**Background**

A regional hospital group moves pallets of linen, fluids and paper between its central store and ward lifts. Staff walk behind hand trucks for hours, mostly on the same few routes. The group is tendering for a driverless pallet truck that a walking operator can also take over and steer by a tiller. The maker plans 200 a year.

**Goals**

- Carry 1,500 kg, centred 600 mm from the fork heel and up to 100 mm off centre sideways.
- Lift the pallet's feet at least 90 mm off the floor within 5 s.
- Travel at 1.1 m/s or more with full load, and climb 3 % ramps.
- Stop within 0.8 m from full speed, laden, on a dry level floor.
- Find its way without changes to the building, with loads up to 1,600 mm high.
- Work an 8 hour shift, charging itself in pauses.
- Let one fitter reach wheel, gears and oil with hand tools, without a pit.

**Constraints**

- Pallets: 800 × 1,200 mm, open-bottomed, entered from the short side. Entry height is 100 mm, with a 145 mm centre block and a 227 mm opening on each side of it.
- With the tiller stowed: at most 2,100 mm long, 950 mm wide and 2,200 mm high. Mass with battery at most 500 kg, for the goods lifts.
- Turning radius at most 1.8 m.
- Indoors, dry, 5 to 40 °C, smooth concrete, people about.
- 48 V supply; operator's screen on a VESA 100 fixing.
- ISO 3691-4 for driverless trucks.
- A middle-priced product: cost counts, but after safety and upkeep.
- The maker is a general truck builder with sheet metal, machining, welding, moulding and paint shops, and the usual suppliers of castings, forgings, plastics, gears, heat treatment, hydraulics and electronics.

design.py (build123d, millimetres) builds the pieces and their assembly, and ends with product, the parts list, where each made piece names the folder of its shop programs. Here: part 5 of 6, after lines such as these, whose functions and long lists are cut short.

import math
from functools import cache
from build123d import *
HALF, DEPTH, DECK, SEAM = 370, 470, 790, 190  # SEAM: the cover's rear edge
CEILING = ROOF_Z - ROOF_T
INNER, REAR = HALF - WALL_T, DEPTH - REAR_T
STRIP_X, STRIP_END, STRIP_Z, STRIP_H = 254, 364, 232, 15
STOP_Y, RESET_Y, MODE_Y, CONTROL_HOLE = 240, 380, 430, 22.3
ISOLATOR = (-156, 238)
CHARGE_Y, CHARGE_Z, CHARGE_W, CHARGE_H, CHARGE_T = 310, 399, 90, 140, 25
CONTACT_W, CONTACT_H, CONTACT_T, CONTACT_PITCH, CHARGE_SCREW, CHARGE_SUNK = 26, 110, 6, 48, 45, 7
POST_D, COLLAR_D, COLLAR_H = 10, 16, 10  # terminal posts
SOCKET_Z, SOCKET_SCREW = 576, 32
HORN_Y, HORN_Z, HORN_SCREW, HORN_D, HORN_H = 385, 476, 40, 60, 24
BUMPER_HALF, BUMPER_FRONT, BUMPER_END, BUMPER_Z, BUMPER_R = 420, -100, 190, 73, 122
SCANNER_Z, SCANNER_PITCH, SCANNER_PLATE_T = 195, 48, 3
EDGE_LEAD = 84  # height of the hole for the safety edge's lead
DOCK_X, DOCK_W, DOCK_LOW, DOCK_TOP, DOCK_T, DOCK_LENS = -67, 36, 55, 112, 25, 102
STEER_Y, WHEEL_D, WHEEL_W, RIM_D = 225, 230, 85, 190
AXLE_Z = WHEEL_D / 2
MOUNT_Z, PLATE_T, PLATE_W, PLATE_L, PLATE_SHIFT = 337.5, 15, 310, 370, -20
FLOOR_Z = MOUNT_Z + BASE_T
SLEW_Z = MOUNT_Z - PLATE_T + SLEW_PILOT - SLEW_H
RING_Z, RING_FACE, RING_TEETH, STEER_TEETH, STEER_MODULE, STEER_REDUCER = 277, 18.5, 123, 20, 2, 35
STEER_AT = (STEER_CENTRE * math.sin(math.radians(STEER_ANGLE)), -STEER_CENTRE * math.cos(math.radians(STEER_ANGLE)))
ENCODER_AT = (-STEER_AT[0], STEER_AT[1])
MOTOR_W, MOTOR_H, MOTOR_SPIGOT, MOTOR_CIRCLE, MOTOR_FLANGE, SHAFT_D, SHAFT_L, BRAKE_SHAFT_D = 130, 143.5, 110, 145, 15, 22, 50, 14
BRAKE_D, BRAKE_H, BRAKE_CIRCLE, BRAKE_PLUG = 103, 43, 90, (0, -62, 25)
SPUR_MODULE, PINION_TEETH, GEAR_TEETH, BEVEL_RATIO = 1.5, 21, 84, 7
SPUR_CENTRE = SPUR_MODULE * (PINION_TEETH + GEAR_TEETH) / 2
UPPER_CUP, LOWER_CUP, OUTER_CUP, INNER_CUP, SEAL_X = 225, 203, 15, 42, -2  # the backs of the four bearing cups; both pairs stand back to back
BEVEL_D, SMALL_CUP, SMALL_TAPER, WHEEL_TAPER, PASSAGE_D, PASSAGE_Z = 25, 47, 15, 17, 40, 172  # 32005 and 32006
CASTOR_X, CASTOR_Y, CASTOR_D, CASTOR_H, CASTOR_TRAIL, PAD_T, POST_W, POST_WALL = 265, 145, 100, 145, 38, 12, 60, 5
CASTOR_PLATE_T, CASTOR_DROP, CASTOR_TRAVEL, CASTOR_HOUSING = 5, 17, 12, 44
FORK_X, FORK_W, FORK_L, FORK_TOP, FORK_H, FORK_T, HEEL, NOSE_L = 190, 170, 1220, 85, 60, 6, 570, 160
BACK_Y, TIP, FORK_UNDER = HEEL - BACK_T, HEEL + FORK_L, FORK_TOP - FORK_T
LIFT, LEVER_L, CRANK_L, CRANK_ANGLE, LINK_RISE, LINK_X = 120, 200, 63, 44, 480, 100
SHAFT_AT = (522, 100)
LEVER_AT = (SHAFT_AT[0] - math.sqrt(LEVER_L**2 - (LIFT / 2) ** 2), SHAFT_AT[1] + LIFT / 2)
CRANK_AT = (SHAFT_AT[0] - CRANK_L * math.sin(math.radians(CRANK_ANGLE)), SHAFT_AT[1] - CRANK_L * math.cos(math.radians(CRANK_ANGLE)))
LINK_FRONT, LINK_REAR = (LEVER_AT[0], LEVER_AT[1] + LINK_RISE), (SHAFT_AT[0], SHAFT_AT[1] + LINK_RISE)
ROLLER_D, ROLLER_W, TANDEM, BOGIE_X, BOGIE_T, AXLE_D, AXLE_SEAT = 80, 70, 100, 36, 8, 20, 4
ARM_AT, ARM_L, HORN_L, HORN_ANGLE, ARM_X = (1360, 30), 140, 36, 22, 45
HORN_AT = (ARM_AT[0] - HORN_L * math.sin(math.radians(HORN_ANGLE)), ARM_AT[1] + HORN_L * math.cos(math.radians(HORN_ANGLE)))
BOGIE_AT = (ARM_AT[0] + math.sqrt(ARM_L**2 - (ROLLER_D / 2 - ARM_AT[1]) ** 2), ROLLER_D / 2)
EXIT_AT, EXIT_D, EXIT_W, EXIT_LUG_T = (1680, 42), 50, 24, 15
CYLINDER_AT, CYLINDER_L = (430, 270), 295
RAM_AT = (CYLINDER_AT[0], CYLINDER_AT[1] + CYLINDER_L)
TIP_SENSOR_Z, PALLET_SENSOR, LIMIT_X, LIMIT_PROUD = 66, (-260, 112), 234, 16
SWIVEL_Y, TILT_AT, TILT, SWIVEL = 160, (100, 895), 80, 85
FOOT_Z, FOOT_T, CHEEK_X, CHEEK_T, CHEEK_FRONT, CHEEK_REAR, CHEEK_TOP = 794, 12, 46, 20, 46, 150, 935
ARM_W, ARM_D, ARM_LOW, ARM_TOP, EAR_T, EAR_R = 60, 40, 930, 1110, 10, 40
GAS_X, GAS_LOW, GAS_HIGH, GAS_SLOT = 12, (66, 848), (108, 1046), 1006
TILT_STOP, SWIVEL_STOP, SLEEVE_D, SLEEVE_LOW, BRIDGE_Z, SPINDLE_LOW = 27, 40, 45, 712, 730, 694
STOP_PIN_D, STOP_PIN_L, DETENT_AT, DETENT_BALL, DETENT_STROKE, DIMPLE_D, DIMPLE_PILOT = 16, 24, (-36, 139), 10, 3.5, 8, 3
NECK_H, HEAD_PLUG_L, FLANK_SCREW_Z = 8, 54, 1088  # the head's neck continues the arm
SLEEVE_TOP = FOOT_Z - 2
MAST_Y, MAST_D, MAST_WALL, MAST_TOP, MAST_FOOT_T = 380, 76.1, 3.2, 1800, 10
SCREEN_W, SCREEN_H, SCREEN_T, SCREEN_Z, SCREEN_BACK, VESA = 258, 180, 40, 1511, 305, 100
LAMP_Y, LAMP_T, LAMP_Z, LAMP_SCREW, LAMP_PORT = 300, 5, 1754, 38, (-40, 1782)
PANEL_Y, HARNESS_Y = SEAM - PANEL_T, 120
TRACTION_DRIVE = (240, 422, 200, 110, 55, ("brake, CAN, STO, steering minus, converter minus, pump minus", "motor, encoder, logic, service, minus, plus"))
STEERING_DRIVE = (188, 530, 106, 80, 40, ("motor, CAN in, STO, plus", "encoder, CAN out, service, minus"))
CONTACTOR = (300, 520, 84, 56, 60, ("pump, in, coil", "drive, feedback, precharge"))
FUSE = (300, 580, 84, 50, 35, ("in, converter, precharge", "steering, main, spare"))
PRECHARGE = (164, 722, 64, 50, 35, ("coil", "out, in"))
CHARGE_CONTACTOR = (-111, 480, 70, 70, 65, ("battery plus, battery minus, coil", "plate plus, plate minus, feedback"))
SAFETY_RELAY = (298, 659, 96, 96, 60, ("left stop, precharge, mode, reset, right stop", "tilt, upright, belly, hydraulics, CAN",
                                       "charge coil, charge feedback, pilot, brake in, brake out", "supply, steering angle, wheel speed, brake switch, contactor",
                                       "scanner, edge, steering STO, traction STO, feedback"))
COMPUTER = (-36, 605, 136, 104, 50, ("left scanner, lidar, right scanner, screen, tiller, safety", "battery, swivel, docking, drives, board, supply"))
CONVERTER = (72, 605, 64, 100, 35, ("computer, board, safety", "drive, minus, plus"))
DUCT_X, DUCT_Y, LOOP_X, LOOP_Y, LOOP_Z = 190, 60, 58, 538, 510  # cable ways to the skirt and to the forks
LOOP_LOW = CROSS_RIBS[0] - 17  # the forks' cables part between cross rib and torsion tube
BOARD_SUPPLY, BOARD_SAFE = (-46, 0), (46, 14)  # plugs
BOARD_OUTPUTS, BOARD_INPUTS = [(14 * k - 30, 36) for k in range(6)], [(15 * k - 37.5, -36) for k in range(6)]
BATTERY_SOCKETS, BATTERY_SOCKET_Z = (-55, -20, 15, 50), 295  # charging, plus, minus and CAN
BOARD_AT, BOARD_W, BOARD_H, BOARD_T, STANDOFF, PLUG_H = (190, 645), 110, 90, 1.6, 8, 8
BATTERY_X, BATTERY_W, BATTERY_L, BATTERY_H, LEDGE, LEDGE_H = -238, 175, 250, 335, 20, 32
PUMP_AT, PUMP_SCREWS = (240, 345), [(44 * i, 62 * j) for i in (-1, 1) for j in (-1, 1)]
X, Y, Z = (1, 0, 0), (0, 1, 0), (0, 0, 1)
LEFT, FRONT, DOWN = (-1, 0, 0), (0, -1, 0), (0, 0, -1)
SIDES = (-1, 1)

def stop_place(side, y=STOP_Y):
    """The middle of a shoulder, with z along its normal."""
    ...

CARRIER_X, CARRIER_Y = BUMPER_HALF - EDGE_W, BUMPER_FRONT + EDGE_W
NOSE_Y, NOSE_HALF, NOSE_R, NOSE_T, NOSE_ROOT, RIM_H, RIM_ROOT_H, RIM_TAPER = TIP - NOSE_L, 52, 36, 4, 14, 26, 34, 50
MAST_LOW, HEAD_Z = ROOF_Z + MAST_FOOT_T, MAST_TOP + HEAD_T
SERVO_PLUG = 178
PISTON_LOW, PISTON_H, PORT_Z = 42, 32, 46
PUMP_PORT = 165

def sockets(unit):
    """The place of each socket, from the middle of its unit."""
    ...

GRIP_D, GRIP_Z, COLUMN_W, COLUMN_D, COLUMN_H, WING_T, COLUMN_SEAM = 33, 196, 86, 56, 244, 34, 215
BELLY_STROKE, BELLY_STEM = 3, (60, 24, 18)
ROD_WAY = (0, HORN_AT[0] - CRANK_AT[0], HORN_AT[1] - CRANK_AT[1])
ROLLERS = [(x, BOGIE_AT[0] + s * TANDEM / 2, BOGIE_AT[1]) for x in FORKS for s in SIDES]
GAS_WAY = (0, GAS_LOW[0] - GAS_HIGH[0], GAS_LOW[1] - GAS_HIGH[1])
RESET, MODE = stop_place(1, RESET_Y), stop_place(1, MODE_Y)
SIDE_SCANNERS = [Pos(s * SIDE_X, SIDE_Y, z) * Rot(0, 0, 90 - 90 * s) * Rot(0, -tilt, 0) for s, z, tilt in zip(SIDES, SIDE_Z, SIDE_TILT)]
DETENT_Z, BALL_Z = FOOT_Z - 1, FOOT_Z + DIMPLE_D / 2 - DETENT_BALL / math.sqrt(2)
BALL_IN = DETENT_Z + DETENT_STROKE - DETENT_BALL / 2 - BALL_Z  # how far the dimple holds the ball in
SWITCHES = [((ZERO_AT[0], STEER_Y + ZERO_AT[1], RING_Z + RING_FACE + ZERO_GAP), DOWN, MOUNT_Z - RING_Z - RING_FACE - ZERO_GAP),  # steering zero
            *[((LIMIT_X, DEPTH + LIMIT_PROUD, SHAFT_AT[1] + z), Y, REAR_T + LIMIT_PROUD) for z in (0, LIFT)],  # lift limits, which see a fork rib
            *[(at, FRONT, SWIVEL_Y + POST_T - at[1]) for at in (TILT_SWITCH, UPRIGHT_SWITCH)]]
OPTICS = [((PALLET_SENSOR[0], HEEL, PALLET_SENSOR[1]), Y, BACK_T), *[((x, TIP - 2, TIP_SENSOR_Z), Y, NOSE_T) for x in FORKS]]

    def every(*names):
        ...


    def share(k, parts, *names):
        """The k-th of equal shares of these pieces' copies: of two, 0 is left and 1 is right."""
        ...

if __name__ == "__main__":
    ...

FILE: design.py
    bodies = {
        "frame": ["Base plate-1"],
        "gearbox": every("Slewing inner ring", "Inner ring screw", "Ring gear", "Gear lid", "Gear housing", "Housing screw", "Housing dowel", "Input seal", "Breather",
                         "Zero flag", "Bevel bearing outer", "Bearing cartridge", "Bevel shim", "Cartridge screw", "Shaft seal", "Taper bearing cup", "Gear cover",
                         "Cover seal", "Gear cover screw", "Gear lid screw", "Oil plug"),
        "drive wheel": every("Wheel shaft", "Taper bearing cone", "Cone spacer", "Crown shim", "Crown key", "Crown wheel", "Shaft nut", "Wheel hub", "Drive tyre",
                             "Wheel screw"),
        "bevel shaft": every("Bevel pinion", "Bevel bearing inner", "Bearing spacer", "Gear spacer", "Gear key", "Spur gear", "Bevel nut"),
        "traction rotor": every("Traction rotor", "Brake disc", "Motor pinion", "Motor pinion screw"),
        "servo pinion": every("Servo shaft", "Steering pinion", "Steering washer", "Steering pinion screw"),
        "encoder pinion": every("Encoder shaft", "Encoder pinion", "Encoder washer", "Encoder pinion screw"),
        "barrel": ["Cylinder barrel-1"],
        "ram": ["Cylinder ram-1"],
        "lever": every("Lever cheek", "Torsion tube", "Tube bush", "Rod end ball") + share(1, 3, "Clevis pin", "Clevis shim", "Clevis circlip"),
        "forks": every("Fork", "Fork nose", "Nose rim", "Fork stiffener", "Exit lug", "Back plate", "Fork rib", "Heel rib", "Cross rib", "Lifting nose", "Link lug",
                       "Exit roller screw", "Lever shaft", "Lever shim", "Lever shaft circlip", "Arm pin", "Arm shim", "Arm circlip", "Optical sensor", "Sensor nut",
                       "Rib grommet") + share(1, 2, "Link pin", "Link shim", "Link circlip") + share(5, 6, "Clevis pin", "Clevis shim", "Clevis circlip"),
        "tiller bracket": every("Tiller foot", "Tiller spindle", "Spindle circlip", "Magnet ring", "Swivel stop", "Tiller cheek", "Spring lug", "Tiller apron",
                                "Apron screw", "Tiller pin", "Tiller pin screw", "Tilt stop", "Tilt stop screw", "Gas spring screw", "Switch post",
                                "Tilt switch", "Upright switch", "Switch nut-4", "Switch nut-5", "Tie screw"),
        "detent ball": every("Detent ball"),
        "tiller": every("Tiller arm", "Tiller ear", "Upright ear", "Tiller hub", "Tiller bush", "Gas spring pin", "Tiller head", "Tiller lid", "Tiller shell screw",
                        "Tiller head screw", "Tiller flank screw", "Tiller chin screw", "Long pin sleeve", "Short pin sleeve"),
        "throttle": every("Throttle"),
        "belly button": every("Belly button"),
        "reset button": every("Reset cap"),
        "mode key": every("Mode barrel"),
        "gas tube": ["Gas spring tube-1"],
        "gas rod": ["Gas spring rod-1"],
    }

    def hinge(name, on, moves, at, axis=X, **more):
        return {"name": name, "type": "hinge", "on": on, "moves": moves, "at": list(at), "axis": list(axis), **more}

    joints = [
        hinge("steer", "frame", "gearbox", (0, STEER_Y, SLEW_Z), Z, range=[-180, 180]),
        hinge("traction", "gearbox", "drive wheel", (0, STEER_Y, AXLE_Z)),
        hinge("bevel shaft", "gearbox", "bevel shaft", (SPUR_CENTRE, STEER_Y, UPPER_CUP + SMALL_TAPER / 2), Z),
        hinge("traction rotor", "gearbox", "traction rotor", (0, STEER_Y, MOUNT_Z), Z),
        hinge("servo pinion", "frame", "servo pinion", (STEER_AT[0], STEER_Y + STEER_AT[1], MOUNT_Z), Z),
        hinge("encoder pinion", "frame", "encoder pinion", (ENCODER_AT[0], STEER_Y + ENCODER_AT[1], MOUNT_Z), Z),
        hinge("barrel", "frame", "barrel", (0, *CYLINDER_AT)),
        {"name": "lift", "type": "slide", "on": "barrel", "moves": "ram", "at": [0, *RAM_AT], "axis": list(Z), "range": [0, LIFT]},
        hinge("lever", "frame", "lever", (0, *LEVER_AT)),
        hinge("forks", "lever", "forks", (0, *SHAFT_AT)),
        # The detent holds the tiller straight ahead; at any other angle the hand does
        hinge("tiller swivel", "frame", "tiller bracket", (0, SWIVEL_Y, SLEEVE_TOP), Z, range=[-SWIVEL, SWIVEL], holds_by=["Detent ball-1", "Tiller foot-1"]),
        {"name": "detent", "type": "slide", "on": "frame", "moves": "detent ball", "at": [*DETENT_AT, BALL_Z], "axis": list(Z),
         "range": [round(BALL_IN - DETENT_STROKE, 1), round(BALL_IN, 1)]},
        hinge("tiller tilt", "tiller bracket", "tiller", (0, *TILT_AT), range=[0, TILT], holds_by="hand"),  # the gas spring returns it to its upright stop
        hinge("throttle", "tiller", "throttle", (0, TILT_AT[0], ARM_TOP + GRIP_Z), range=[-20, 20], holds_by="hand"),  # a spring in the head centres it
        # Springs inside the belly button and the reset button return them
        {"name": "belly button", "type": "slide", "on": "tiller", "moves": "belly button", "at": [0, TILT_AT[0], ARM_TOP + COLUMN_H], "axis": list(Z),
         "range": [-BELLY_STROKE, 0], "holds_by": "hand"},
        {"name": "reset button", "type": "slide", "on": "frame", "moves": "reset button", "at": list(RESET.position), "axis": list(RESET.z_axis.direction),
         "range": [-4, 0], "holds_by": "hand"},
        hinge("mode key", "frame", "mode key", MODE.position, MODE.z_axis.direction, range=[0, 90], holds_by=["Mode switch-1", "Mode barrel-1"]),
        hinge("gas tube", "tiller", "gas tube", (GAS_X, *GAS_HIGH)),
        {"name": "gas spring", "type": "slide", "on": "gas tube", "moves": "gas rod", "at": [GAS_X, *GAS_LOW], "axis": list(Vector(GAS_WAY).normalized()),
         "range": [-70, 0]},
    ]
    loops = [{"between": ["ram", "forks"], "at": [0, *RAM_AT], "axis": list(X)}, {"between": ["gas rod", "tiller bracket"], "at": [GAS_X, *GAS_LOW], "axis": list(X)}]
    wheels = [["traction", "Drive tyre-1"]]

    for k, (side, s) in enumerate(zip(("left", "right"), SIDES)):
        x, parts = s * FORK_X, ("link", "rod", "arm", "bogie", "castor plunger", "castor", "castor wheel", "exit roller")
        link, rod, arm, bogie, plunger, castor, wheel, exit_roller = [f"{side} {part}" for part in parts]
        bodies |= {link: share(k, 2, "Upper link", "Link bush"), rod: share(k, 2, "Rod end", "Jam nut", "Push rod", "Rod head", "Rod bush"),
                   arm: share(k, 2, "Arm plate", "Arm sleeve", "Arm bush", "Bogie pin", "Bogie shim", "Bogie circlip", "Rod pin", "Rod shim", "Rod circlip"),
                   bogie: share(k, 2, "Bogie plate", "Bogie bush", "Roller axle", "Roller shim", "Roller spacer", "Axle screw", "Roller bearing inner"),
                   plunger: share(k, 2, "Castor plunger"),
                   castor: share(k, 2, "Castor fork"), wheel: share(k, 2, "Castor wheel"), exit_roller: share(k, 2, "Exit roller")}
        joints += [hinge(link, "frame", link, (s * LINK_X, *LINK_FRONT)), hinge(rod, "lever", rod, (x, *CRANK_AT)), hinge(arm, "forks", arm, (x, *ARM_AT)),
                   hinge(bogie, arm, bogie, (x, *BOGIE_AT), range=[0, 60], holds_by="load"),  # it has no stops: the floor keeps it level
                   hinge(exit_roller, "forks", exit_roller, (x, *EXIT_AT)),
                   {"name": plunger, "type": "slide", "on": "frame", "moves": plunger, "at": [s * CASTOR_X, CASTOR_Y, CASTOR_H], "axis": list(Z),
                    "range": [0, CASTOR_TRAVEL], "holds_by": "load"},  # its own spring presses it down, and a bump in the floor lifts it
                   hinge(castor, plunger, castor, (s * CASTOR_X, CASTOR_Y, CASTOR_H), Z),
                   hinge(wheel, castor, wheel, (s * CASTOR_X, CASTOR_Y + CASTOR_TRAIL, CASTOR_D / 2))]
        loops += [{"between": [link, "forks"], "at": [s * LINK_X, *LINK_REAR], "axis": list(X)}, {"between": [rod, arm], "at": [x, *HORN_AT], "axis": list(X)}]
        button, seat = f"{side} stop button", stop_place(s)
        bodies[button] = share(k, 2, "Stop button head")
        joints.append({"name": button, "type": "slide", "on": "frame", "moves": button, "at": list(seat.position), "axis": list(seat.z_axis.direction), "range": [-5, 0],
                       "holds_by": share(k, 2, "Stop button", "Stop button head")})
        wheels.append([wheel, f"Castor wheel-{k + 1}"])
        for j, place in enumerate(("front", "rear"), 2 * k):
            roller = f"{side} {place} roller"
            bodies[roller] = share(j, 4, "Load roller", "Roller bearing outer")
            joints.append(hinge(roller, bogie, roller, ROLLERS[j]))
            wheels.append([roller, f"Load roller-{j + 1}"])

    def join(kind, *pairs):
        """Each copy of the first piece with its share of the second's copies."""
        found = []
        for first, second in pairs:
            a, b = every(first), every(second)
            found += [[a[k * len(a) // max(len(a), len(b))], b[k * len(b) // max(len(a), len(b))], kind] for k in range(max(len(a), len(b)))]
        return found

    joins = join(
        "weld", *[("Base plate", name) for name in ("Left wall", "Right wall", "Rear wall", "Upright", "Lever lug", "Wall rib", "Castor post", "Battery guide")],
        *[("Rear wall", name) for name in ("Left wall", "Right wall", "Upright", "Cylinder lug", "Wall rib", "Roof")],
        *[("Roof", name) for name in ("Left wall", "Right wall", "Upright", "Spindle sleeve")],
        ("Castor post", "Castor pad"), ("Upright", "Mast seat"), ("Mast seat", "Hanger lug"), ("Upright", "Bridge"), ("Bridge", "Spindle sleeve"),
        ("Skirt", "Skirt lug"), ("Skirt", "Cover tab"), ("Skirt", "Slit ledge"), ("Slit wall", "Slit ledge"),
        *[("Fork", name) for name in ("Fork nose", "Nose rim", "Fork stiffener", "Back plate", "Fork rib", "Heel rib")],
        ("Fork nose", "Nose rim"), ("Fork nose", "Exit lug"),
        *[("Back plate", name) for name in ("Fork rib", "Heel rib", "Cross rib", "Lifting nose", "Link lug")],
        *[(rib, name) for rib in every("Cross rib") for name in ("Fork rib", "Lifting nose")], ("Cross rib-1", "Heel rib"),
        ("Torsion tube", "Lever cheek"), ("Push rod", "Rod head"), ("Arm sleeve", "Arm plate"), ("Scanner plate", "Scanner guard"), ("Bumper carrier", "Bumper bracket"),
        ("Bumper carrier", "Bumper block"),
        ("Left lid", "Pocket"), ("Pocket", "Pocket end"), *[("Tiller foot", name) for name in ("Tiller spindle", "Tiller cheek", "Spring lug", "Swivel stop",
               "Switch post")],
        *[(name, ear) for name in ("Tiller arm", "Tiller hub") for ear in ("Tiller ear", "Upright ear")],
        *[("Mast", name) for name in ("Mast foot", "Screen saddle", "Head plate")], ("Screen plate", "Screen saddle"), ("Head plate", "Lamp plate"),
        ("Head plate", "Side arm"), ("Hood", "Hood face"),
    ) + join(
        "press", ("Lever lug", "Lug bush"), ("Upper link", "Link bush"), ("Torsion tube", "Tube bush"), ("Rod head", "Rod bush"), ("Arm sleeve", "Arm bush"),
        ("Spindle sleeve", "Spindle bush"),
        ("Tiller hub", "Tiller bush"), ("Load roller", "Roller bearing outer"), ("Gear housing", "Taper bearing cup"), ("Gear housing", "Shaft seal"),
        ("Gear housing", "Housing dowel"), ("Ring gear", "Input seal"), ("Bevel pinion", "Bevel bearing inner"), ("Bearing cartridge", "Bevel bearing outer"),
        ("Bogie plate", "Bogie bush"), ("Wheel hub", "Drive tyre"), ("Gear cover", "Cover seal"), ("Cover hook", "Hook nut"),
        ("Tiller arm", "Gas spring pin"),
    ) + join("glue", ("Skirt", "Amber strip"), ("Bumper carrier", "Safety edge"), ("Cover", "Cover hook"), ("Tiller spindle", "Magnet ring")) + join(
        # Circlips are spread with pliers and spring into their grooves
        "snap", *[(name + " pin", name + " circlip") for name in ("Link", "Clevis", "Arm", "Bogie", "Rod")], ("Lever shaft", "Lever shaft circlip"),
        ("Tiller spindle", "Spindle circlip"), ("Lamp plate", "Port plug"),
        ("Mast", "Mast grommet"), ("Skirt", "Skirt grommet"), ("Rear wall", "Wall grommet"), ("Base plate", "Duct grommet"), ("Cross rib-1", "Rib grommet"))

    def put(way, travel, *names):
        return [{"put": every(*names), "from": list(way), "travel": travel}]

    def inward(travel, *names):
        """Copies that come in pairs, the first from the left and the second from the right."""
        return put(LEFT, travel, *every(*names)[::2]) + put(X, travel, *every(*names)[1::2])

    def outward(travel, *names):
        return put(X, travel, *every(*names)[::2]) + put(LEFT, travel, *every(*names)[1::2])

    def singly(way, travel, *names):
        return [step for copy in every(*names) for step in put(way, travel, copy)]

    def start(*names):
        return [{"put": every(*names)}]

    def steered(name, *moves):
        return [{"put": every(name), "path": [list(move) for move in moves]}]

    def group(name, *steps):
        return [{"group": name, "steps": [step for some in steps for step in some]}]

    def bearing(way, travel, name, k):
        return put(way, travel, f"{name} inner-{k}", f"{name} outer-{k}")

    def roller_train(k):
        """Push rod, roller arm and bogie of one fork."""
        one, steps = lambda *names: share(k, 2, *names), []
        for j in (2 * k, 2 * k + 1):
            steps += group(f"roller {j + 1}", start(f"Load roller-{j + 1}"), bearing(LEFT, 30, "Roller bearing", 2 * j + 1), put(X, 70, f"Roller spacer-{j + 1}"),
                           bearing(X, 30, "Roller bearing", 2 * j + 2), put(X, 90, f"Roller axle-{j + 1}"), inward(10, *share(j, 4, "Roller shim")))
            steps += group(f"bogie plate {j + 1}", start(f"Bogie plate-{j + 1}"), put(X, 15, f"Bogie bush-{j + 1}"))
        steps += group(f"bogie {k + 1}", start(f"@bogie plate {2 * k + 1}"), put(X, 40, f"@roller {2 * k + 1}"), put(X, 40, f"@roller {2 * k + 2}"),
                       put(X, 20, f"@bogie plate {2 * k + 2}"), inward(30, *one("Axle screw")))
        steps += group(f"rod {k + 1}", start(*one("Push rod")), put(ROD_WAY, 30, *one("Rod head")), inward(25, *one("Rod bush")),
                       put(-Vector(ROD_WAY), 50, *one("Jam nut")), put(-Vector(ROD_WAY), 40, *one("Rod end", "Rod end ball")))
        return steps + group(
            f"roller train {k + 1}", start(*one("Arm sleeve")), inward(30, *one("Arm plate")), inward(30, *one("Arm bush")), put(Z, 80, f"@bogie {k + 1}"),
            put(Z, 50, f"@rod {k + 1}"),
            put(X, 130, f"Bogie pin-{k + 1}", f"Rod pin-{k + 1}"), *[inward(10, *one(f"Bogie {part}", f"Rod {part}")) for part in ("shim", "circlip")])

    order = [
        # Weld the inner drive frame, and ream its three pivots in line while its sides are open
        *start("Base plate"), *put(Z, 40, "Upright"), *put(Y, 40, "Rear wall"), *put(Z, 70, "Bridge"), *put(Z, 30, "Battery guide"),
        *group("mast seat", start("Mast seat"), put(DOWN, 20, "Hanger lug")), *put(Z, 180, "@mast seat"),
        *put(DOWN, 40, "Lever lug", "Castor post"), *put(DOWN, 40, "Castor pad"), *put(FRONT, 40, "Cylinder lug", "Wall rib"),
        # Close it with side walls and roof, coat it, and fit bushes and cylinder
        *put(LEFT, 40, "Left wall"), *put(X, 40, "Right wall"), *put(Z, 100, "Roof"), *put(Z, 90, "Spindle sleeve"),
        *inward(15, "Lug bush"), *put(DOWN, 20, "Spindle bush-1"), *put(Z, 20, "Spindle bush-2"), *put(Z, 20, "Duct grommet"), *put(FRONT, 15, "Wall grommet"),
        {"put": every("Cylinder barrel", "Cylinder ram"), "path": [[0, 0, 105], [0, -460, 0]]}, *put(LEFT, 62, "Clevis pin-5"),
        *inward(10, *share(4, 6, "Clevis shim")), *inward(10, *share(4, 6, "Clevis circlip")),
        # Build the drive module on the bench
        *group("cartridge", start("Bearing cartridge"), put(DOWN, 20, "Bevel bearing outer-1"), put(Z, 30, "Bevel bearing outer-2")),
        *group("bevel shaft", start("Bevel pinion"), put(Z, 90, "Bevel bearing inner-1"), put(Z, 80, "Bearing spacer"), put(Z, 90, "@cartridge"),
               put(Z, 60, "Bevel bearing inner-2")),
        *group("gear cover", start("Gear cover"), put(LEFT, 15, "Cover seal")), *group("wheel", start("Wheel hub"), put(X, 100, "Drive tyre")),
        *group("traction motor", start("Traction motor", "Traction rotor"), put(Z, 50, "Brake", "Brake disc"), put(Z, 60, "Brake screw")),
        *group("motor with pinion", start("@traction motor"), put(DOWN, 50, "Motor pinion"), put(DOWN, 60, "Motor pinion screw")),
        *group("servo", start("Steering servo", "Servo shaft")), *group("encoder", start("Steering encoder", "Encoder shaft")),
        *group("module plate", start("Module plate"), put(DOWN, 30, "Slewing inner ring", "Slewing outer ring"), put(DOWN, 40, "Outer ring screw"),
               put(Z, 70, "@servo"), put(Z, 70, "@encoder"), put(DOWN, 40, "Servo screw", "Encoder screw"), put(DOWN, 40, "Steering pinion", "Encoder pinion"),
               put(DOWN, 10, "Steering washer", "Encoder washer"), put(DOWN, 30, "Steering pinion screw", "Encoder pinion screw"), put(Z, 60, "Proximity switch-1"),
               put(Z, 30, "Switch nut-1")),
        *group("drive module", start("Gear housing"), put(LEFT, 40, "Taper bearing cup-1", "Taper bearing cone-1"), put(LEFT, 20, "Shaft seal"),
               put(LEFT, 130, "Wheel shaft"), put(X, 100, "Cone spacer"), put(X, 80, "Taper bearing cup-2", "Taper bearing cone-2"), put(X, 70, "Crown shim"),
               *[steered(f"Crown key-{k + 1}", (0, 10 * s, 0), (70, 0, 0)) for k, s in enumerate(SIDES)], put(X, 70, "Crown wheel"), put(X, 30, "Shaft nut"),
               put(Z, 40, "Bevel shim"), put(Z, 130, "@bevel shaft"), put(Z, 50, "Cartridge screw"), put(Z, 40, "Gear spacer"),
               *[steered(f"Gear key-{k + 1}", (5 * s, 0, 0), (0, 0, 40)) for k, s in enumerate(SIDES)], put(Z, 40, "Spur gear"), put(Z, 15, "Bevel nut"),
               put(X, 20, "@gear cover"), put(X, 30, "Gear cover screw", "Oil plug"),  # once contact pattern and backlash are right
               put(Z, 30, "Housing dowel"), put(Z, 30, "Gear lid"), put(Z, 30, "Gear lid screw"), put(Z, 30, "Ring gear"),  # flange sealant on both faces of the lid
               put(Z, 50, "Housing screw", "Zero flag"), put(Z, 20, "Input seal", "Breather"), put(Z, 60, "@module plate"), put(Z, 60, "Inner ring screw"),
               put(Z, 100, "@motor with pinion"), put(Z, 150, "Motor screw"), put(LEFT, 100, "@wheel"), put(LEFT, 40, "Wheel screw")),
        *put(DOWN, 500, "@drive module"), *singly(Z, 80, "Module screw"),
        *[step for k in (0, 1) for step in put(DOWN, 150, *share(k, 2, "Castor plate", "Castor plunger", "Castor fork", "Castor wheel"))], *put(DOWN, 30, "Castor screw"),
        # Weld the fork frame, fit its linkage and hang it on the drive frame
        *group("lever", start("Torsion tube"), put(LEFT, 70, "Lever cheek-2"), put(LEFT, 30, "Lever cheek-1"), put(X, 70, "Lever cheek-3"), put(X, 30, "Lever cheek-4"),
               inward(30, "Tube bush")),
        *roller_train(0), *roller_train(1),
        *[step for k in (0, 1) for step in group(f"link {k + 1}", start(f"Upper link-{k + 1}"), inward(15, *share(k, 2, "Link bush")))],
        *group("fork frame", start("Back plate"), put(DOWN, 40, "Fork"), put(Y, 40, "Fork nose"), put(DOWN, 40, "Nose rim", "Exit lug", "Fork stiffener"),
               put(FRONT, 100, "Fork rib", "Heel rib"), put(FRONT, 80, "Cross rib"),
               put(FRONT, 80, "Lifting nose", "Link lug"), put(Z, 20, "Rib grommet"), put(DOWN, 70, "Exit roller"), inward(50, "Exit roller screw"),
               put(FRONT, 100, "@lever"), put(DOWN, 90, *share(0, 2, "Lever shim")), put(X, 500, "Lever shaft"), inward(10, *share(1, 2, "Lever shim")),
               inward(10, "Lever shaft circlip"),
               put(Y, 70, "Optical sensor"), put(FRONT, 60, "Sensor nut-1"), [{"put": every("Sensor nut")[1:], "path": [[0, -56, 0], [0, 0, -60]]}],
               put(DOWN, 100, "@roller train 1"), put(DOWN, 100, "@roller train 2"), put(DOWN, 50, *share(0, 2, "Arm shim")), inward(175, "Arm pin"),
               inward(10, *share(1, 2, "Arm shim")), inward(10, "Arm circlip"),
               outward(70, *share(1, 3, "Clevis pin")), inward(6, *share(1, 3, "Clevis shim")), inward(6, *share(1, 3, "Clevis circlip")),
               put(FRONT, 60, "@link 1"), put(FRONT, 60, "@link 2"), inward(62, *share(1, 2, "Link pin")), inward(10, *share(1, 2, "Link shim")),
               inward(10, *share(1, 2, "Link circlip"))),
        *put(Y, 250, "@fork frame"), *inward(70, *share(0, 3, "Clevis pin")), *inward(70, *share(0, 2, "Link pin")), *put(LEFT, 60, "Clevis pin-6"),
        *[step for shim, s in zip(share(0, 3, "Clevis shim"), 2 * SIDES) for step in steered(shim, (10 * s, 0, 0), (0, 0, -LEVER_AT[1]))],
        *inward(10, *share(5, 6, "Clevis shim"), *share(0, 2, "Link shim")),
        *inward(10, *share(0, 3, "Clevis circlip"), *share(5, 6, "Clevis circlip"), *share(0, 2, "Link circlip")),
        *put(FRONT, 60, "Proximity switch-2", "Proximity switch-3"), *put(FRONT, 50, "Switch nut-2", "Switch nut-3"),
        # Side fittings, deck and tiller
        *inward(30, "Lifting eye"), *outward(20, "Eye nut"), *put(LEFT, 40, "Charging socket"),
        *group("charging block", start("Charging block"), put(LEFT, 30, "Charging plate", "Charging block sleeve"), put(X, 30, "Terminal post"),
               put(LEFT, 60, "Terminal screw"), put(X, 20, *share(0, 2, "Terminal nut"))),
        *put(LEFT, 40, "@charging block"), *put(LEFT, 50, "Charging block screw", "Socket screw"), *put(X, 20, *share(1, 2, "Terminal nut")),
        *[step for k, s in enumerate(SIDES) for step in put((s, 0, 1), 30, *share(k, 2, "Stop button", "Stop button head")) + put((-s, 0, -1), 20,
            *share(k, 2, "Stop contacts"))],
        *put((1, 0, 1), 30, "Reset button", "Reset cap"), *put((1, 0, 1), 30, "Mode switch", "Mode barrel"),
        *[step for name in ("Reset contacts", "Mode contacts") for step in steered(name, (-25, 0, -25), (0, 0, -60), (0, -420, 0))],
        *put(X, 30, "Horn"), *put(LEFT, 20, "Horn screw"), *put(Z, 30, "Detent", "Detent ball"), *put(DOWN, 20, "Detent nut"),
        *put(Z, 20, "Tiller plate", "Centre panel"), *put(Z, 20, "Centre panel screw"),
        *put(DOWN, 45, "Isolator"), *put(Z, 40, "Isolator nut"), *put(Z, 30, "Isolator knob"),
        *group("tiller arm", start("Tiller arm"), inward(20, "Tiller ear", "Upright ear"), put(X, 100, "Tiller hub"), inward(20, "Tiller bush"),
               put(GAS_WAY, 140, "Gas spring tube", "Gas spring rod"), put(Z, 80, "Long pin sleeve", "Short pin sleeve"), put(X, 70, "Gas spring pin"),
               put(Z, 60, "Tiller head", "Tiller lid", "Belly button", "Throttle"), put(FRONT, 20, "Tiller shell screw"), put(Y, 25, "Tiller head screw"),
               put(X, 25, "Tiller flank screw"), put(DOWN, 15, "Tiller chin screw")),
        *group("tiller", start("Tiller foot"), put(DOWN, 30, "Tiller spindle"), inward(20, "Tiller cheek"), put(Z, 30, "Spring lug", "Swivel stop", "Switch post"),
               put(FRONT, 12, "Tie screw"), put(Z, 120, "@tiller arm"), put(X, 140, "Tiller pin"),
               put(Z, 40, "Tiller pin screw"), inward(45, "Tilt stop"), put(Y, 25, "Tilt stop screw"), put(X, 80, "Gas spring screw"),
               put(FRONT, 20, "Tiller apron"), put(FRONT, 20, "Apron screw"),
               put(Y, 60, "Tilt switch", "Upright switch"), put(Y, 50, "Switch nut-4", "Switch nut-5")),
        *put(Z, 120, "@tiller"), *put(DOWN, 20, "Spindle circlip"), *put(DOWN, 40, "Angle sensor", "Magnet ring"), *put(FRONT, 15, "Angle sensor screw"),
        # Hydraulics and electrics
        *put(FRONT, 480, "Power pack"), *singly(Z, 450, "Pump screw"), *put(FRONT, 480, "Battery"), *put(Z, 30, "Battery clamp"), *put(Z, 30, "Clamp screw"),
        *group("panel", start("Panel"), put(FRONT, 30, "Traction drive", "Steering drive", "Main contactor", "Fuse block", "Safety controller", "Navigation computer",
            "Converter", "Precharge relay", "Charge contactor", "Board standoff"),
               put(FRONT, 20, "Unit screw", "IO board"), put(FRONT, 15, "Board screw")),
        *put(FRONT, 200, "@panel"), *put(FRONT, 30, "Panel screw"),
        # Mast
        *group("hood", start("Hood"), put(FRONT, 20, "Hood face-1"), put(Y, 20, "Hood face-2")),
        *group("mast", start("Mast foot"), put(Z, 30, "Mast"), put(FRONT, 60, "Screen saddle"), put(FRONT, 20, "Screen plate"), put(Z, 20, "Head plate"),
               put(DOWN, 20, "Lamp plate", "Side arm"),
               steered("Mast grommet-1", (0, -14, 0), (90, 0, 0)), steered("Mast grommet-2", (0, -14, 0), (0, 0, -60)),
               put(Z, 30, "Lidar"), singly(DOWN, 70, "Lidar screw"), put(Z, 190, "@hood"), put(Z, 20, "Hood screw"), put(FRONT, 30, "Blue lamp", "Blue lens"),
               put(FRONT, 15, "Lamp screw", "Port plug"),
               put(Y, 30, "Side scanner-1", "Left scanner cap"), put(FRONT, 30, "Side scanner-2", "Right scanner cap"), put(FRONT, 20, "Side scanner screw-1"),
               put(Y, 20, "Side scanner screw-2"),
               put(FRONT, 30, "Screen", "Screen bezel", "Screen panel"), put(Y, 20, "Screen screw")),
        *put(Z, 60, "@mast"), *put(Z, 40, "Mast screw"),
        # Skirt with scanner, lamps and bumper, built on the bench; then lids and cover
        *group("scanner plate", start("Scanner plate"), put(FRONT, 20, "Scanner guard"), put(FRONT, 30, "Low scanner", "Scanner display"), put(Y, 25, "Low scanner screw")),
        *group("bumper", start("Bumper carrier"), put(Z, 60, "Bumper bracket", "Bumper block"), put(DOWN, 50, "Safety edge")),
        *group("skirt", start("Skirt"), put(Z, 40, "Cover tab"), put(Y, 110, "Skirt lug"), put(Y, 200, "Slit ledge"), put(Y, 200, "Slit wall"), put(Y, 15, "Skirt grommet"),
               put(FRONT, 30, "@scanner plate"), put(FRONT, 20, "Scanner plate screw", "Upper plate screw", "Docking sensor"), put(FRONT, 40, "Docking sensor screw"),
               put((-1, -1, 0), 30, "Amber strip-1"), put((1, -1, 0), 30, "Amber strip-2"), put(DOWN, 100, "@bumper"), put(FRONT, 20, "Bracket screw"),
               outward(30, "Bumper screw")),
        *put(FRONT, 250, "@skirt"), *put(FRONT, 110, "Skirt screw"),
        *group("left lid", start("Left lid"), put(DOWN, 20, "Pocket"), inward(15, "Pocket end")), *put(Z, 60, "@left lid"), *put(Z, 30, "Right lid"),
        *put(Z, 20, "Wing screw"),
        *[step for k in (1, 2) for step in group(f"hook {k}", start(f"Cover hook-{k}"), put(DOWN, 10, f"Hook nut-{k}"))],
        *group("cover", start("Cover"), put(DOWN, 20, "@hook 1"), put(DOWN, 20, "@hook 2")), *put(FRONT, 250, "@cover"), *put(Z, 20, "Hook screw"),
        *put(FRONT, 10, "Cover sleeve"),
        *put(FRONT, 20, "Cover screw"),
    ]

    def dressed(d, corners):
        """In front of the panel the harness runs level and plumb."""
        route = [corners[0]]
        for a, b in zip(corners, corners[1:]):
            if a[0] == b[0] == "frame" and max(a[1].Y, b[1].Y) <= HARNESS_Y and min(a[1].Z, b[1].Z) > FLOOR_Z and min(abs(a[1].X - b[1].X),
                abs(a[1].Z - b[1].Z)) > 7.4 * d:
                low, high = sorted((a[1], b[1]), key=lambda point: point.Z)
                route.append(("frame", Vector(low.X, (low.Y + high.Y) / 2, high.Z)))
            route.append(b)
        return route

    def cable(d, finish, *corners):
        """A cable along straight runs with bends of over three diameters; a corner is a point of the frame, or (body, point)."""
        bodies_of, points = zip(*dressed(d, [(c[0], Vector(c[1])) if isinstance(c, tuple) and isinstance(c[0], str) else ("frame", Vector(c)) for c in corners]))
        runs = [b - a for a, b in zip(points, points[1:])]
        ways, marks = [run.normalized() for run in runs], []
        for k, point in enumerate(points):
            before, after = ways[max(k - 1, 0)], ways[min(k, len(ways) - 1)]
            reach = min(3.6 * d * math.tan(math.radians(before.get_angle(after)) / 2),
                        *[0.49 * runs[j].length * (2 if j in (0, len(runs) - 1) else 1) for j in (k - 1, k) if 0 <= j < len(runs)])
            marks += [(bodies_of[k], point - before * reach, before), (bodies_of[k], point + after * reach, after)][:1 + (reach > 1)]
        return {"d": d, "finish": finish, "through": [[body, [round(c, 1) for c in at], [round(c, 3) for c in way]] for body, at, way in marks]}

    def plug(point, y):
        """From a socket that faces the front, out to a plane in front of the panel."""
        x, _, z = point = tuple(point)
        return [point, (x, y, z)]

    def socket(unit, name, y):
        x, z = sockets(unit)[name]
        return plug((unit[0] + x, PANEL_Y - unit[4], unit[1] + z), y)

    def board(at, y):
        return plug((BOARD_AT[0] + at[0], PANEL_Y - STANDOFF - BOARD_T - PLUG_H, BOARD_AT[1] + at[1]), y)

    def battery(k, y, dx=0, dz=0):
        return plug((BATTERY_X + BATTERY_SOCKETS[k] + dx, REAR - BATTERY_L - 14, FLOOR_Z + BATTERY_SOCKET_Z + dz), y)

    def link(d, finish, first, second, *between):
        return cable(d, finish, *first, *between, *second[::-1])

    def tail(sensor):
        at, way, _ = sensor
        return Vector(at) - Vector(way) * 58

    def duct(dx, dy, low=280):
        """Down through the base plate."""
        return [(DUCT_X + dx, DUCT_Y + dy, 470), (DUCT_X + dx, DUCT_Y + dy, low)]

    def mast(x, dy):
        """Over the panel, and up into the mast."""
        return [(x - 60, 100, 703), (x - 60, 260, 703), (x, MAST_Y + dy, 703)]

    def spindle(dx, dy, low, y=108):
        """Up through the tiller's spindle."""
        return [(dx, y, low), (dx, SWIVEL_Y + dy, low), *[("tiller bracket", (dx, SWIVEL_Y + dy, z)) for z in (FOOT_Z, 845)]]

    def tiller_arm(x):
        """Behind the hub, and up the arm to the head."""
        return [("tiller", p) for p in ((x, TILT_AT[0] + 24, TILT_AT[1] + 8), (x, TILT_AT[0] + 6, ARM_LOW + 4), (x, TILT_AT[0] - 6, ARM_TOP - HEAD_PLUG_L))]

    def control(side, y=STOP_Y):
        """Away from the contacts of a control on a shoulder."""
        return [(stop_place(side, y) * Pos(0, 0, -deep)).position for deep in (47, 75)]

    def fork_loop(k, dx):
        """From an input of the board through the rear wall, and down the fork frame's back plate."""
        x = LOOP_X + dx
        return [*board(BOARD_INPUTS[k], 120), (92, 120, 520 + dx), (84, 300, 520 + dx), (x, 400, LOOP_Z), (x, DEPTH + 14, LOOP_Z), (x, DEPTH + 14, 560),
                ("forks", (x, LOOP_Y, 560)), ("forks", (x, LOOP_Y, LOOP_LOW))]

    def fork_tip(s):
        """Along the inner wall of a fork, over its stiffener."""
        x, z = s * (FORK_X - 71), FORK_UNDER - 5
        return [("forks", p) for p in ((x, BACK_Y - 7, LOOP_LOW), (x, BACK_Y - 7, 50), (x, HEEL + 60, 50), (x, HEEL + 160, z), (x, NOSE_Y - 25, z),
                                       (s * FORK_X, NOSE_Y + 10, z), (s * FORK_X, NOSE_Y + 70, z), tail(OPTICS[1 + (s > 0)]))]

    # Rails and what hangs on them
    # 48 V, 150 A from the battery, in 16 mm2 through the isolator to the fuse block. 100 A: main contactor, then traction drive (40 A, 120 A peak) and power
    #   pack (35 A). 25 A: steering drive (12 A, held to 20 A), in 6 mm2. 10 A: converter. Minus returns by the traction drive's studs; the frame carries no current.
    # Precharge, 5 A fuse: relay and 22 ohm across the main contactor fill the drive's 2.2 mF with 2.4 A at most. The contactor closes 0.3 s later, once the drive
    #   reports its link within 2 V of the battery: under 70 A. If its mirror contact has not closed after a stop, the safety controller allows no restart.
    # Charging, 46 A in 10 mm2, to the battery's charging input, which stays dead until the battery has found a charger. The socket goes there straight, the bare plates
    #   through both poles of the charge contactor. That closes only with the truck docked and at rest and no plug on the socket's pilot; its mirror contact is read back.
    # 24 V, 10 A from the converter: computer, safety controller, I/O board and the traction drive's logic, and through them every sensor, coil and lamp.
    # Safe 24 V, 1.2 A: from the I/O board through two contacts of the safety controller in series, and back to feed the lowering valve and the pump relay alone.
    # Traction motor and its encoder: traction drive. Steering servo and its encoder: steering drive.
    # Brake, 24 V, 1 A: from the traction drive's brake output through two more contacts of the safety controller in series, and only then to the coil. Either contact
    #   shuts it, whatever the drive does. The safety controller reads the brake's release switch at each stop, and allows no restart unless the brake has closed.
    # Computer, by CAN: drives, I/O board, safety controller, battery, tiller head, angle sensor, docking sensor. By Ethernet, with 24 V, through the mast: lidar,
    #   side scanners and screen.
    # Safety controller, inputs in two channels: both stop buttons, safety edge, low scanner, mode switch, tilt switch, upright switch, belly button, and the safety
    #   encoders of traction and steering; and the reset button. It opens the brake's circuit, and drops contactor, precharge, both drives' STO and the safe 24 V.
    #   After a stop button, the edge or a change of mode it stays off until reset is pressed.
    #   Key at automatic: the upright switch must be on and the tilt switch off, so a lowered tiller or a cut lead is a stop; the scanner's field follows speed and
    #   steering angle; forks first or sideways, over 0.3 m/s is a stop.
    #   Key at manual: the scanner is muted; the truck drives only with the tiller on its cam; the belly button stops travel toward the operator.
    # I/O board outputs: amber strips, blue lamp, lowering valve (0.75 A), pump relay (0.4 A), horn (0.3 A). Inputs: steering zero, pallet, fork tips, lift limits.
    PLUS, MINUS, MOTOR, SIGNAL, SAFE = "red rubber", "black rubber", "orange rubber", "#202124 rubber", "yellow rubber"
    motor_plug, servo_plug = Vector(0, STEER_Y - MOTOR_W / 2 - 22, MOUNT_Z + 100), Vector(STEER_AT[0] - 43, STEER_Y + STEER_AT[1], MOUNT_Z + SERVO_PLUG)
    pump_relay, valve = Vector(PUMP_AT[0], PUMP_AT[1] - 75, FLOOR_Z + 280), (PUMP_AT[0], PUMP_AT[1] - 102, FLOOR_Z + PUMP_PORT)
    over_panel = lambda x, to, y, z=735: [(x, y, z), (x, 225, z), (to.X, 225, to.Z), tuple(to)]
    brake_plug = Vector(0, STEER_Y, MOUNT_Z + MOTOR_H) + BRAKE_PLUG
    lug_x, dock_side = -HALF + COLLAR_H + 5, (DOCK_X + DOCK_W / 2, -SCANNER_PLATE_T - DOCK_T / 2, EDGE_LEAD + 4)
    cables = [
        link(9, PLUS, battery(1, 150), [(ISOLATOR[0] - 21, ISOLATOR[1], CEILING - 28), (BATTERY_X - 20, ISOLATOR[1], CEILING - 28)], (BATTERY_X - 20, 150, CEILING - 28)),
        link(9, PLUS, plug((ISOLATOR[0], ISOLATOR[1] - 21, CEILING - 28), 90), socket(FUSE, "in", 90), (ISOLATOR[0], 90, 690)),
        link(9, PLUS, socket(FUSE, "main", 80), socket(CONTACTOR, "in", 80)),
        link(9, PLUS, socket(CONTACTOR, "drive", 85), socket(TRACTION_DRIVE, "plus", 85)),
        link(9, MINUS, battery(2, 40), socket(TRACTION_DRIVE, "minus", 40)),
        cable(9, PLUS, *socket(CONTACTOR, "pump", 92), *over_panel(250, pump_relay + (-12, 0, 0), 92, 745)),
        cable(9, MINUS, *socket(TRACTION_DRIVE, "pump minus", 78), (265, 78, 560), *over_panel(265, pump_relay + (12, 0, 0), 92, 745)),
        link(7, PLUS, socket(FUSE, "steering", 95), socket(STEERING_DRIVE, "plus", 95)),
        link(7, MINUS, socket(TRACTION_DRIVE, "steering minus", 100), socket(STEERING_DRIVE, "minus", 100)),
        link(4, PLUS, socket(FUSE, "precharge", 48), socket(PRECHARGE, "in", 48)),
        link(4, PLUS, socket(PRECHARGE, "out", 57), socket(CONTACTOR, "precharge", 57), (PRECHARGE[0] - 10, 57, 700)),
        link(5, PLUS, socket(FUSE, "converter", 110), socket(CONVERTER, "plus", 110)),
        link(5, MINUS, socket(TRACTION_DRIVE, "converter minus", 112), socket(CONVERTER, "minus", 112), (140, 112, 560)),
        *[link(7, colour, [(lug_x, CHARGE_Y + s * CONTACT_PITCH / 2, CHARGE_Z), (lug_x + 6, CHARGE_Y + s * CONTACT_PITCH / 2 - 15, CHARGE_Z + 45)],
               socket(CHARGE_CONTACTOR, f"plate {pole}", 88 - 5 * s), (lug_x + 12, 230, 480 + 9 * s), (lug_x + 12, 150, 480 + 9 * s), (-290, 88 - 5 * s, 480 + 9 * s))
          for s, pole, colour in zip(SIDES, ("plus", "minus"), (PLUS, MINUS))],
        *[link(7, colour, socket(CHARGE_CONTACTOR, f"battery {pole}", y), battery(0, y, 5, dz)) for pole, y, dz, colour in (("plus", 93, -5, PLUS), ("minus", 83, 5, MINUS))],
        *[link(7, colour, plug((-HALF + 19, CHARGE_Y - 19, SOCKET_Z + 5 * s), 140 + 5 * s), battery(0, 140 + 5 * s, -5, 5 * s)) for s, colour in zip(SIDES, (PLUS, MINUS))],
        link(4, SAFE, socket(SAFETY_RELAY, "pilot", 36), plug((-HALF + 26, CHARGE_Y - 20, SOCKET_Z), 130), (-280, 36, SOCKET_Z)),
        *[link(4, SAFE, socket(SAFETY_RELAY, f"charge {name}", y), socket(CHARGE_CONTACTOR, name, y)) for name, y in (("coil", 79), ("feedback", 47))],
        link(12, MOTOR, socket(TRACTION_DRIVE, "motor", 30), plug(motor_plug + (-10, 0, -10), 30)),
        link(6, SIGNAL, socket(TRACTION_DRIVE, "encoder", 46), plug(motor_plug + (10, 0, 12), 46)),
        link(6, SAFE, socket(SAFETY_RELAY, "wheel speed", 30), plug(motor_plug + (-10, 0, 14), 30)),
        link(5, SIGNAL, socket(TRACTION_DRIVE, "brake", 88), socket(SAFETY_RELAY, "brake in", 88)),
        *[link(d, SAFE, socket(SAFETY_RELAY, name, y), plug(brake_plug + (dx, 0, 0), back), (x, y, brake_plug.Z), (x, back, brake_plug.Z))
          for name, d, y, x, back, dx in (("brake out", 5, 72, 116, 140, 10), ("brake switch", 4, 58, 108, 132, -10))],
        *[link(d, colour, socket(STEERING_DRIVE, name, y), [servo_plug + (0, dy, 0), servo_plug + (-32, dy, 0)], (130, y, 575), (servo_plug.X - 32, servo_plug.Y + dy, 575))
          for name, y, d, dy, colour in (("motor", 100, 7, 6, MOTOR), ("encoder", 88, 6, -6, SIGNAL))],
        link(5, SAFE, socket(SAFETY_RELAY, "steering angle", 76), [(ENCODER_AT[0], STEER_Y + ENCODER_AT[1], z) for z in (MOUNT_Z + 62, 560)]),
        *[link(5, SIGNAL, socket(CONVERTER, name, y), to) for name, y, to in (
            ("computer", 110, socket(COMPUTER, "supply", 110)), ("safety", 100, socket(SAFETY_RELAY, "supply", 100)), ("board", 120, board(BOARD_SUPPLY, 120)),
            ("drive", 52, socket(TRACTION_DRIVE, "logic", 52)))],
        link(5, SIGNAL, socket(COMPUTER, "board", 104), board(BOARD_SUPPLY, 104)),
        link(5, SIGNAL, socket(COMPUTER, "safety", 84), socket(SAFETY_RELAY, "CAN", 84)),
        link(5, SIGNAL, socket(COMPUTER, "drives", 72), socket(STEERING_DRIVE, "CAN in", 72)),
        link(5, SIGNAL, socket(STEERING_DRIVE, "CAN out", 108), socket(TRACTION_DRIVE, "CAN", 108)),
        link(5, SIGNAL, socket(COMPUTER, "battery", 112), battery(3, 112)),
        link(4, SIGNAL, socket(COMPUTER, "swivel", 112), plug((0, SWIVEL_Y - 29, SLEEVE_LOW - 5), 112)),
        cable(6, SIGNAL, *socket(COMPUTER, "tiller", 108), *spindle(3.5, 0, 668), *tiller_arm(-10)),
        cable(4, SAFE, *socket(SAFETY_RELAY, "belly", 108), *spindle(-1.5, -4.2, 683), *tiller_arm(-18)),
        *[cable(4, SAFE, *socket(SAFETY_RELAY, name, y), *spindle(*way, y), *[("tiller bracket", tail(switch) + step) for step in ((0, 16, -45), (0, 16, 0), (0, 0, 0))])
          for name, switch, y, way in (("tilt", SWITCHES[3], 113, (-4.6, 0, 678)), ("upright", SWITCHES[4], 103, (-1.5, 4.2, 673)))],
        link(5, SAFE, socket(SAFETY_RELAY, "right stop", 100), control(1), (control(1)[1].X, 100, 725), (control(1)[1].X, 200, 725)),
        link(5, SAFE, socket(SAFETY_RELAY, "left stop", 70), control(-1), (240, 70, 712), (control(-1)[1].X, 70, 712)),
        *[link(5, SAFE, socket(SAFETY_RELAY, name, 96), control(1, y), (x, 96, 730), (x, 200, 730), (x, y - 45, control(1, y)[1].Z))
          for name, x, y in (("reset", 282, RESET_Y), ("mode", 275, MODE_Y))],
        link(5, SAFE, socket(SAFETY_RELAY, "contactor", 102), socket(CONTACTOR, "coil", 102)),
        link(4, SAFE, socket(SAFETY_RELAY, "feedback", 72), socket(CONTACTOR, "feedback", 72)),
        link(4, SAFE, socket(SAFETY_RELAY, "precharge", 108), socket(PRECHARGE, "coil", 108)),
        link(5, SAFE, socket(SAFETY_RELAY, "hydraulics", 104), board(BOARD_SAFE, 104)),
        *[link(5, SAFE, socket(SAFETY_RELAY, f"{name} STO", 66), socket(unit, "STO", 66)) for name, unit in (("steering", STEERING_DRIVE), ("traction", TRACTION_DRIVE))],
        cable(6, SAFE, *socket(SAFETY_RELAY, "scanner", 52), *duct(-8, -8), (0, 50, SCANNER_Z), (0, -SCANNER_PLATE_T, SCANNER_Z)),
        cable(4, SAFE, *socket(SAFETY_RELAY, "edge", 60), *duct(-10, 2), (60, 30, 170), (2, 30, EDGE_LEAD - 2), (2, -20, EDGE_LEAD - 2), (0, CARRIER_Y + 22, BUMPER_Z),
              (0, CARRIER_Y, BUMPER_Z)),
        cable(4, SIGNAL, *socket(COMPUTER, "docking", 68), *duct(-4, 9), (54, 36, 170), (-2, 36, EDGE_LEAD + 2), (-2, dock_side[1], EDGE_LEAD + 2), dock_side),
        *[cable(4, SIGNAL, *board(BOARD_OUTPUTS[k], 55), *duct(5 * k, -11, STRIP_Z), (s * (STRIP_X + 8), DUCT_Y - 11, STRIP_Z), (s * (STRIP_X + 8), 0, STRIP_Z))
          for k, s in enumerate(SIDES)],
        cable(4, SIGNAL, *board(BOARD_OUTPUTS[2], 100), *mast(0, -16), (0, MAST_Y - 16, LAMP_Z), (0, LAMP_Y, LAMP_Z)),

        *[cable(4, SIGNAL, *board(BOARD_OUTPUTS[k], 140), (BOARD_AT[0] + BOARD_OUTPUTS[k][0], 140, 725), (BOARD_AT[0] + BOARD_OUTPUTS[k][0], 210, 725),
                *plug(to, 210)[::-1]) for k, to in ((3, valve), (4, tuple(pump_relay - (0, 0, 16))))],
        cable(4, SIGNAL, *board(BOARD_OUTPUTS[5], 62), (-250, 62, 620), (12 - INNER, 130, 620), (12 - INNER, HORN_Y, 620), (12 - INNER, HORN_Y, HORN_Z + HORN_D / 2)),
        link(4, SIGNAL, board(BOARD_INPUTS[0], 120), [tail(SWITCHES[0]), tail(SWITCHES[0]) + (0, 0, 35)], (115, 120, 396), (105, 150, 396), (20, 150, 396)),
        cable(4, SIGNAL, *fork_loop(1, 0), *[("forks", p) for p in ((LOOP_X, 492, LOOP_LOW), (LOOP_X, 492, 230), (PALLET_SENSOR[0], 492, 230),
                tail(OPTICS[0]) - (0, 20, 0), tail(OPTICS[0]))]),
        *[cable(4, SIGNAL, *fork_loop(k, 5 * s), *fork_tip(s)) for k, s in zip((2, 3), SIDES)],
        *[cable(4, SIGNAL, *board(BOARD_INPUTS[3 + k], 66), *duct(8, 12 - 8 * k), (218, 120, 270 + 6 * k), (LIMIT_X, 395, 270 + 6 * k), tail(SWITCHES[k]) - (0, 32, 0),
                tail(SWITCHES[k])) for k in (1, 2)],
        cable(7, SIGNAL, *socket(COMPUTER, "lidar", 100), *mast(0, 12), (0, MAST_Y + 12, HEAD_Z)),
        cable(7, SIGNAL, *socket(COMPUTER, "screen", 100), *mast(8, 0), (8, MAST_Y, SCREEN_Z - 100), (0, MAST_Y, SCREEN_Z), (0, SCREEN_BACK, SCREEN_Z)),
        *[cable(5, SIGNAL, *socket(COMPUTER, f"{side} scanner", 100), *mast(14 * s, -8), (14 * s, MAST_Y - 8, LAMP_Z - 100), (6 * s, MAST_Y - 8, LAMP_Z),
                (6 * s, LAMP_Y + 20, LAMP_Z), (90 * s, LAMP_Y + 25, LAMP_Z + 12), (place * Pos(19, -22 if s > 0 else 14, -7)).position)
          for side, s, place in zip(("left", "right"), SIDES, SIDE_SCANNERS)],
        {"d": 15, "finish": MINUS, "through": [["frame", [PUMP_AT[0] - 76, PUMP_AT[1], FLOOR_Z + PUMP_PORT], list(LEFT)],  # hydraulic hose DN6, 225 bar
                                               ["barrel", [52, CYLINDER_AT[0], CYLINDER_AT[1] + PORT_Z + 45], list(DOWN)]]},
    ]

    PAYLOAD, LOAD_CENTRE = 1500, HEEL + 600
    MOTOR_SPEED, EFFICIENCY = 3000 * 6, 0.9  # degrees a second
    TRACTION_RATIO, STEER_RATIO = BEVEL_RATIO * GEAR_TEETH / PINION_TEETH, STEER_REDUCER * RING_TEETH / STEER_TEETH

    def geared(torque, overload, ratio):
        rated = math.floor(torque * ratio * EFFICIENCY)
        return {"rated": rated, "peak": round(overload * rated), "speed": round(MOTOR_SPEED / ratio)}

    def lifting(heights, seconds):
        """The floor keeps the bogies level while the arms swing down."""
        rise = ROLLER_D / 2 - ARM_AT[1]
        swing = lambda h: round(math.degrees(math.asin((h - rise) / ARM_L) + math.asin(rise / ARM_L)), 1)
        return [{"move": {"lift": h, "left bogie": swing(h), "right bogie": swing(h)}, "seconds": seconds / len(heights), "steady": True} for h in heights]
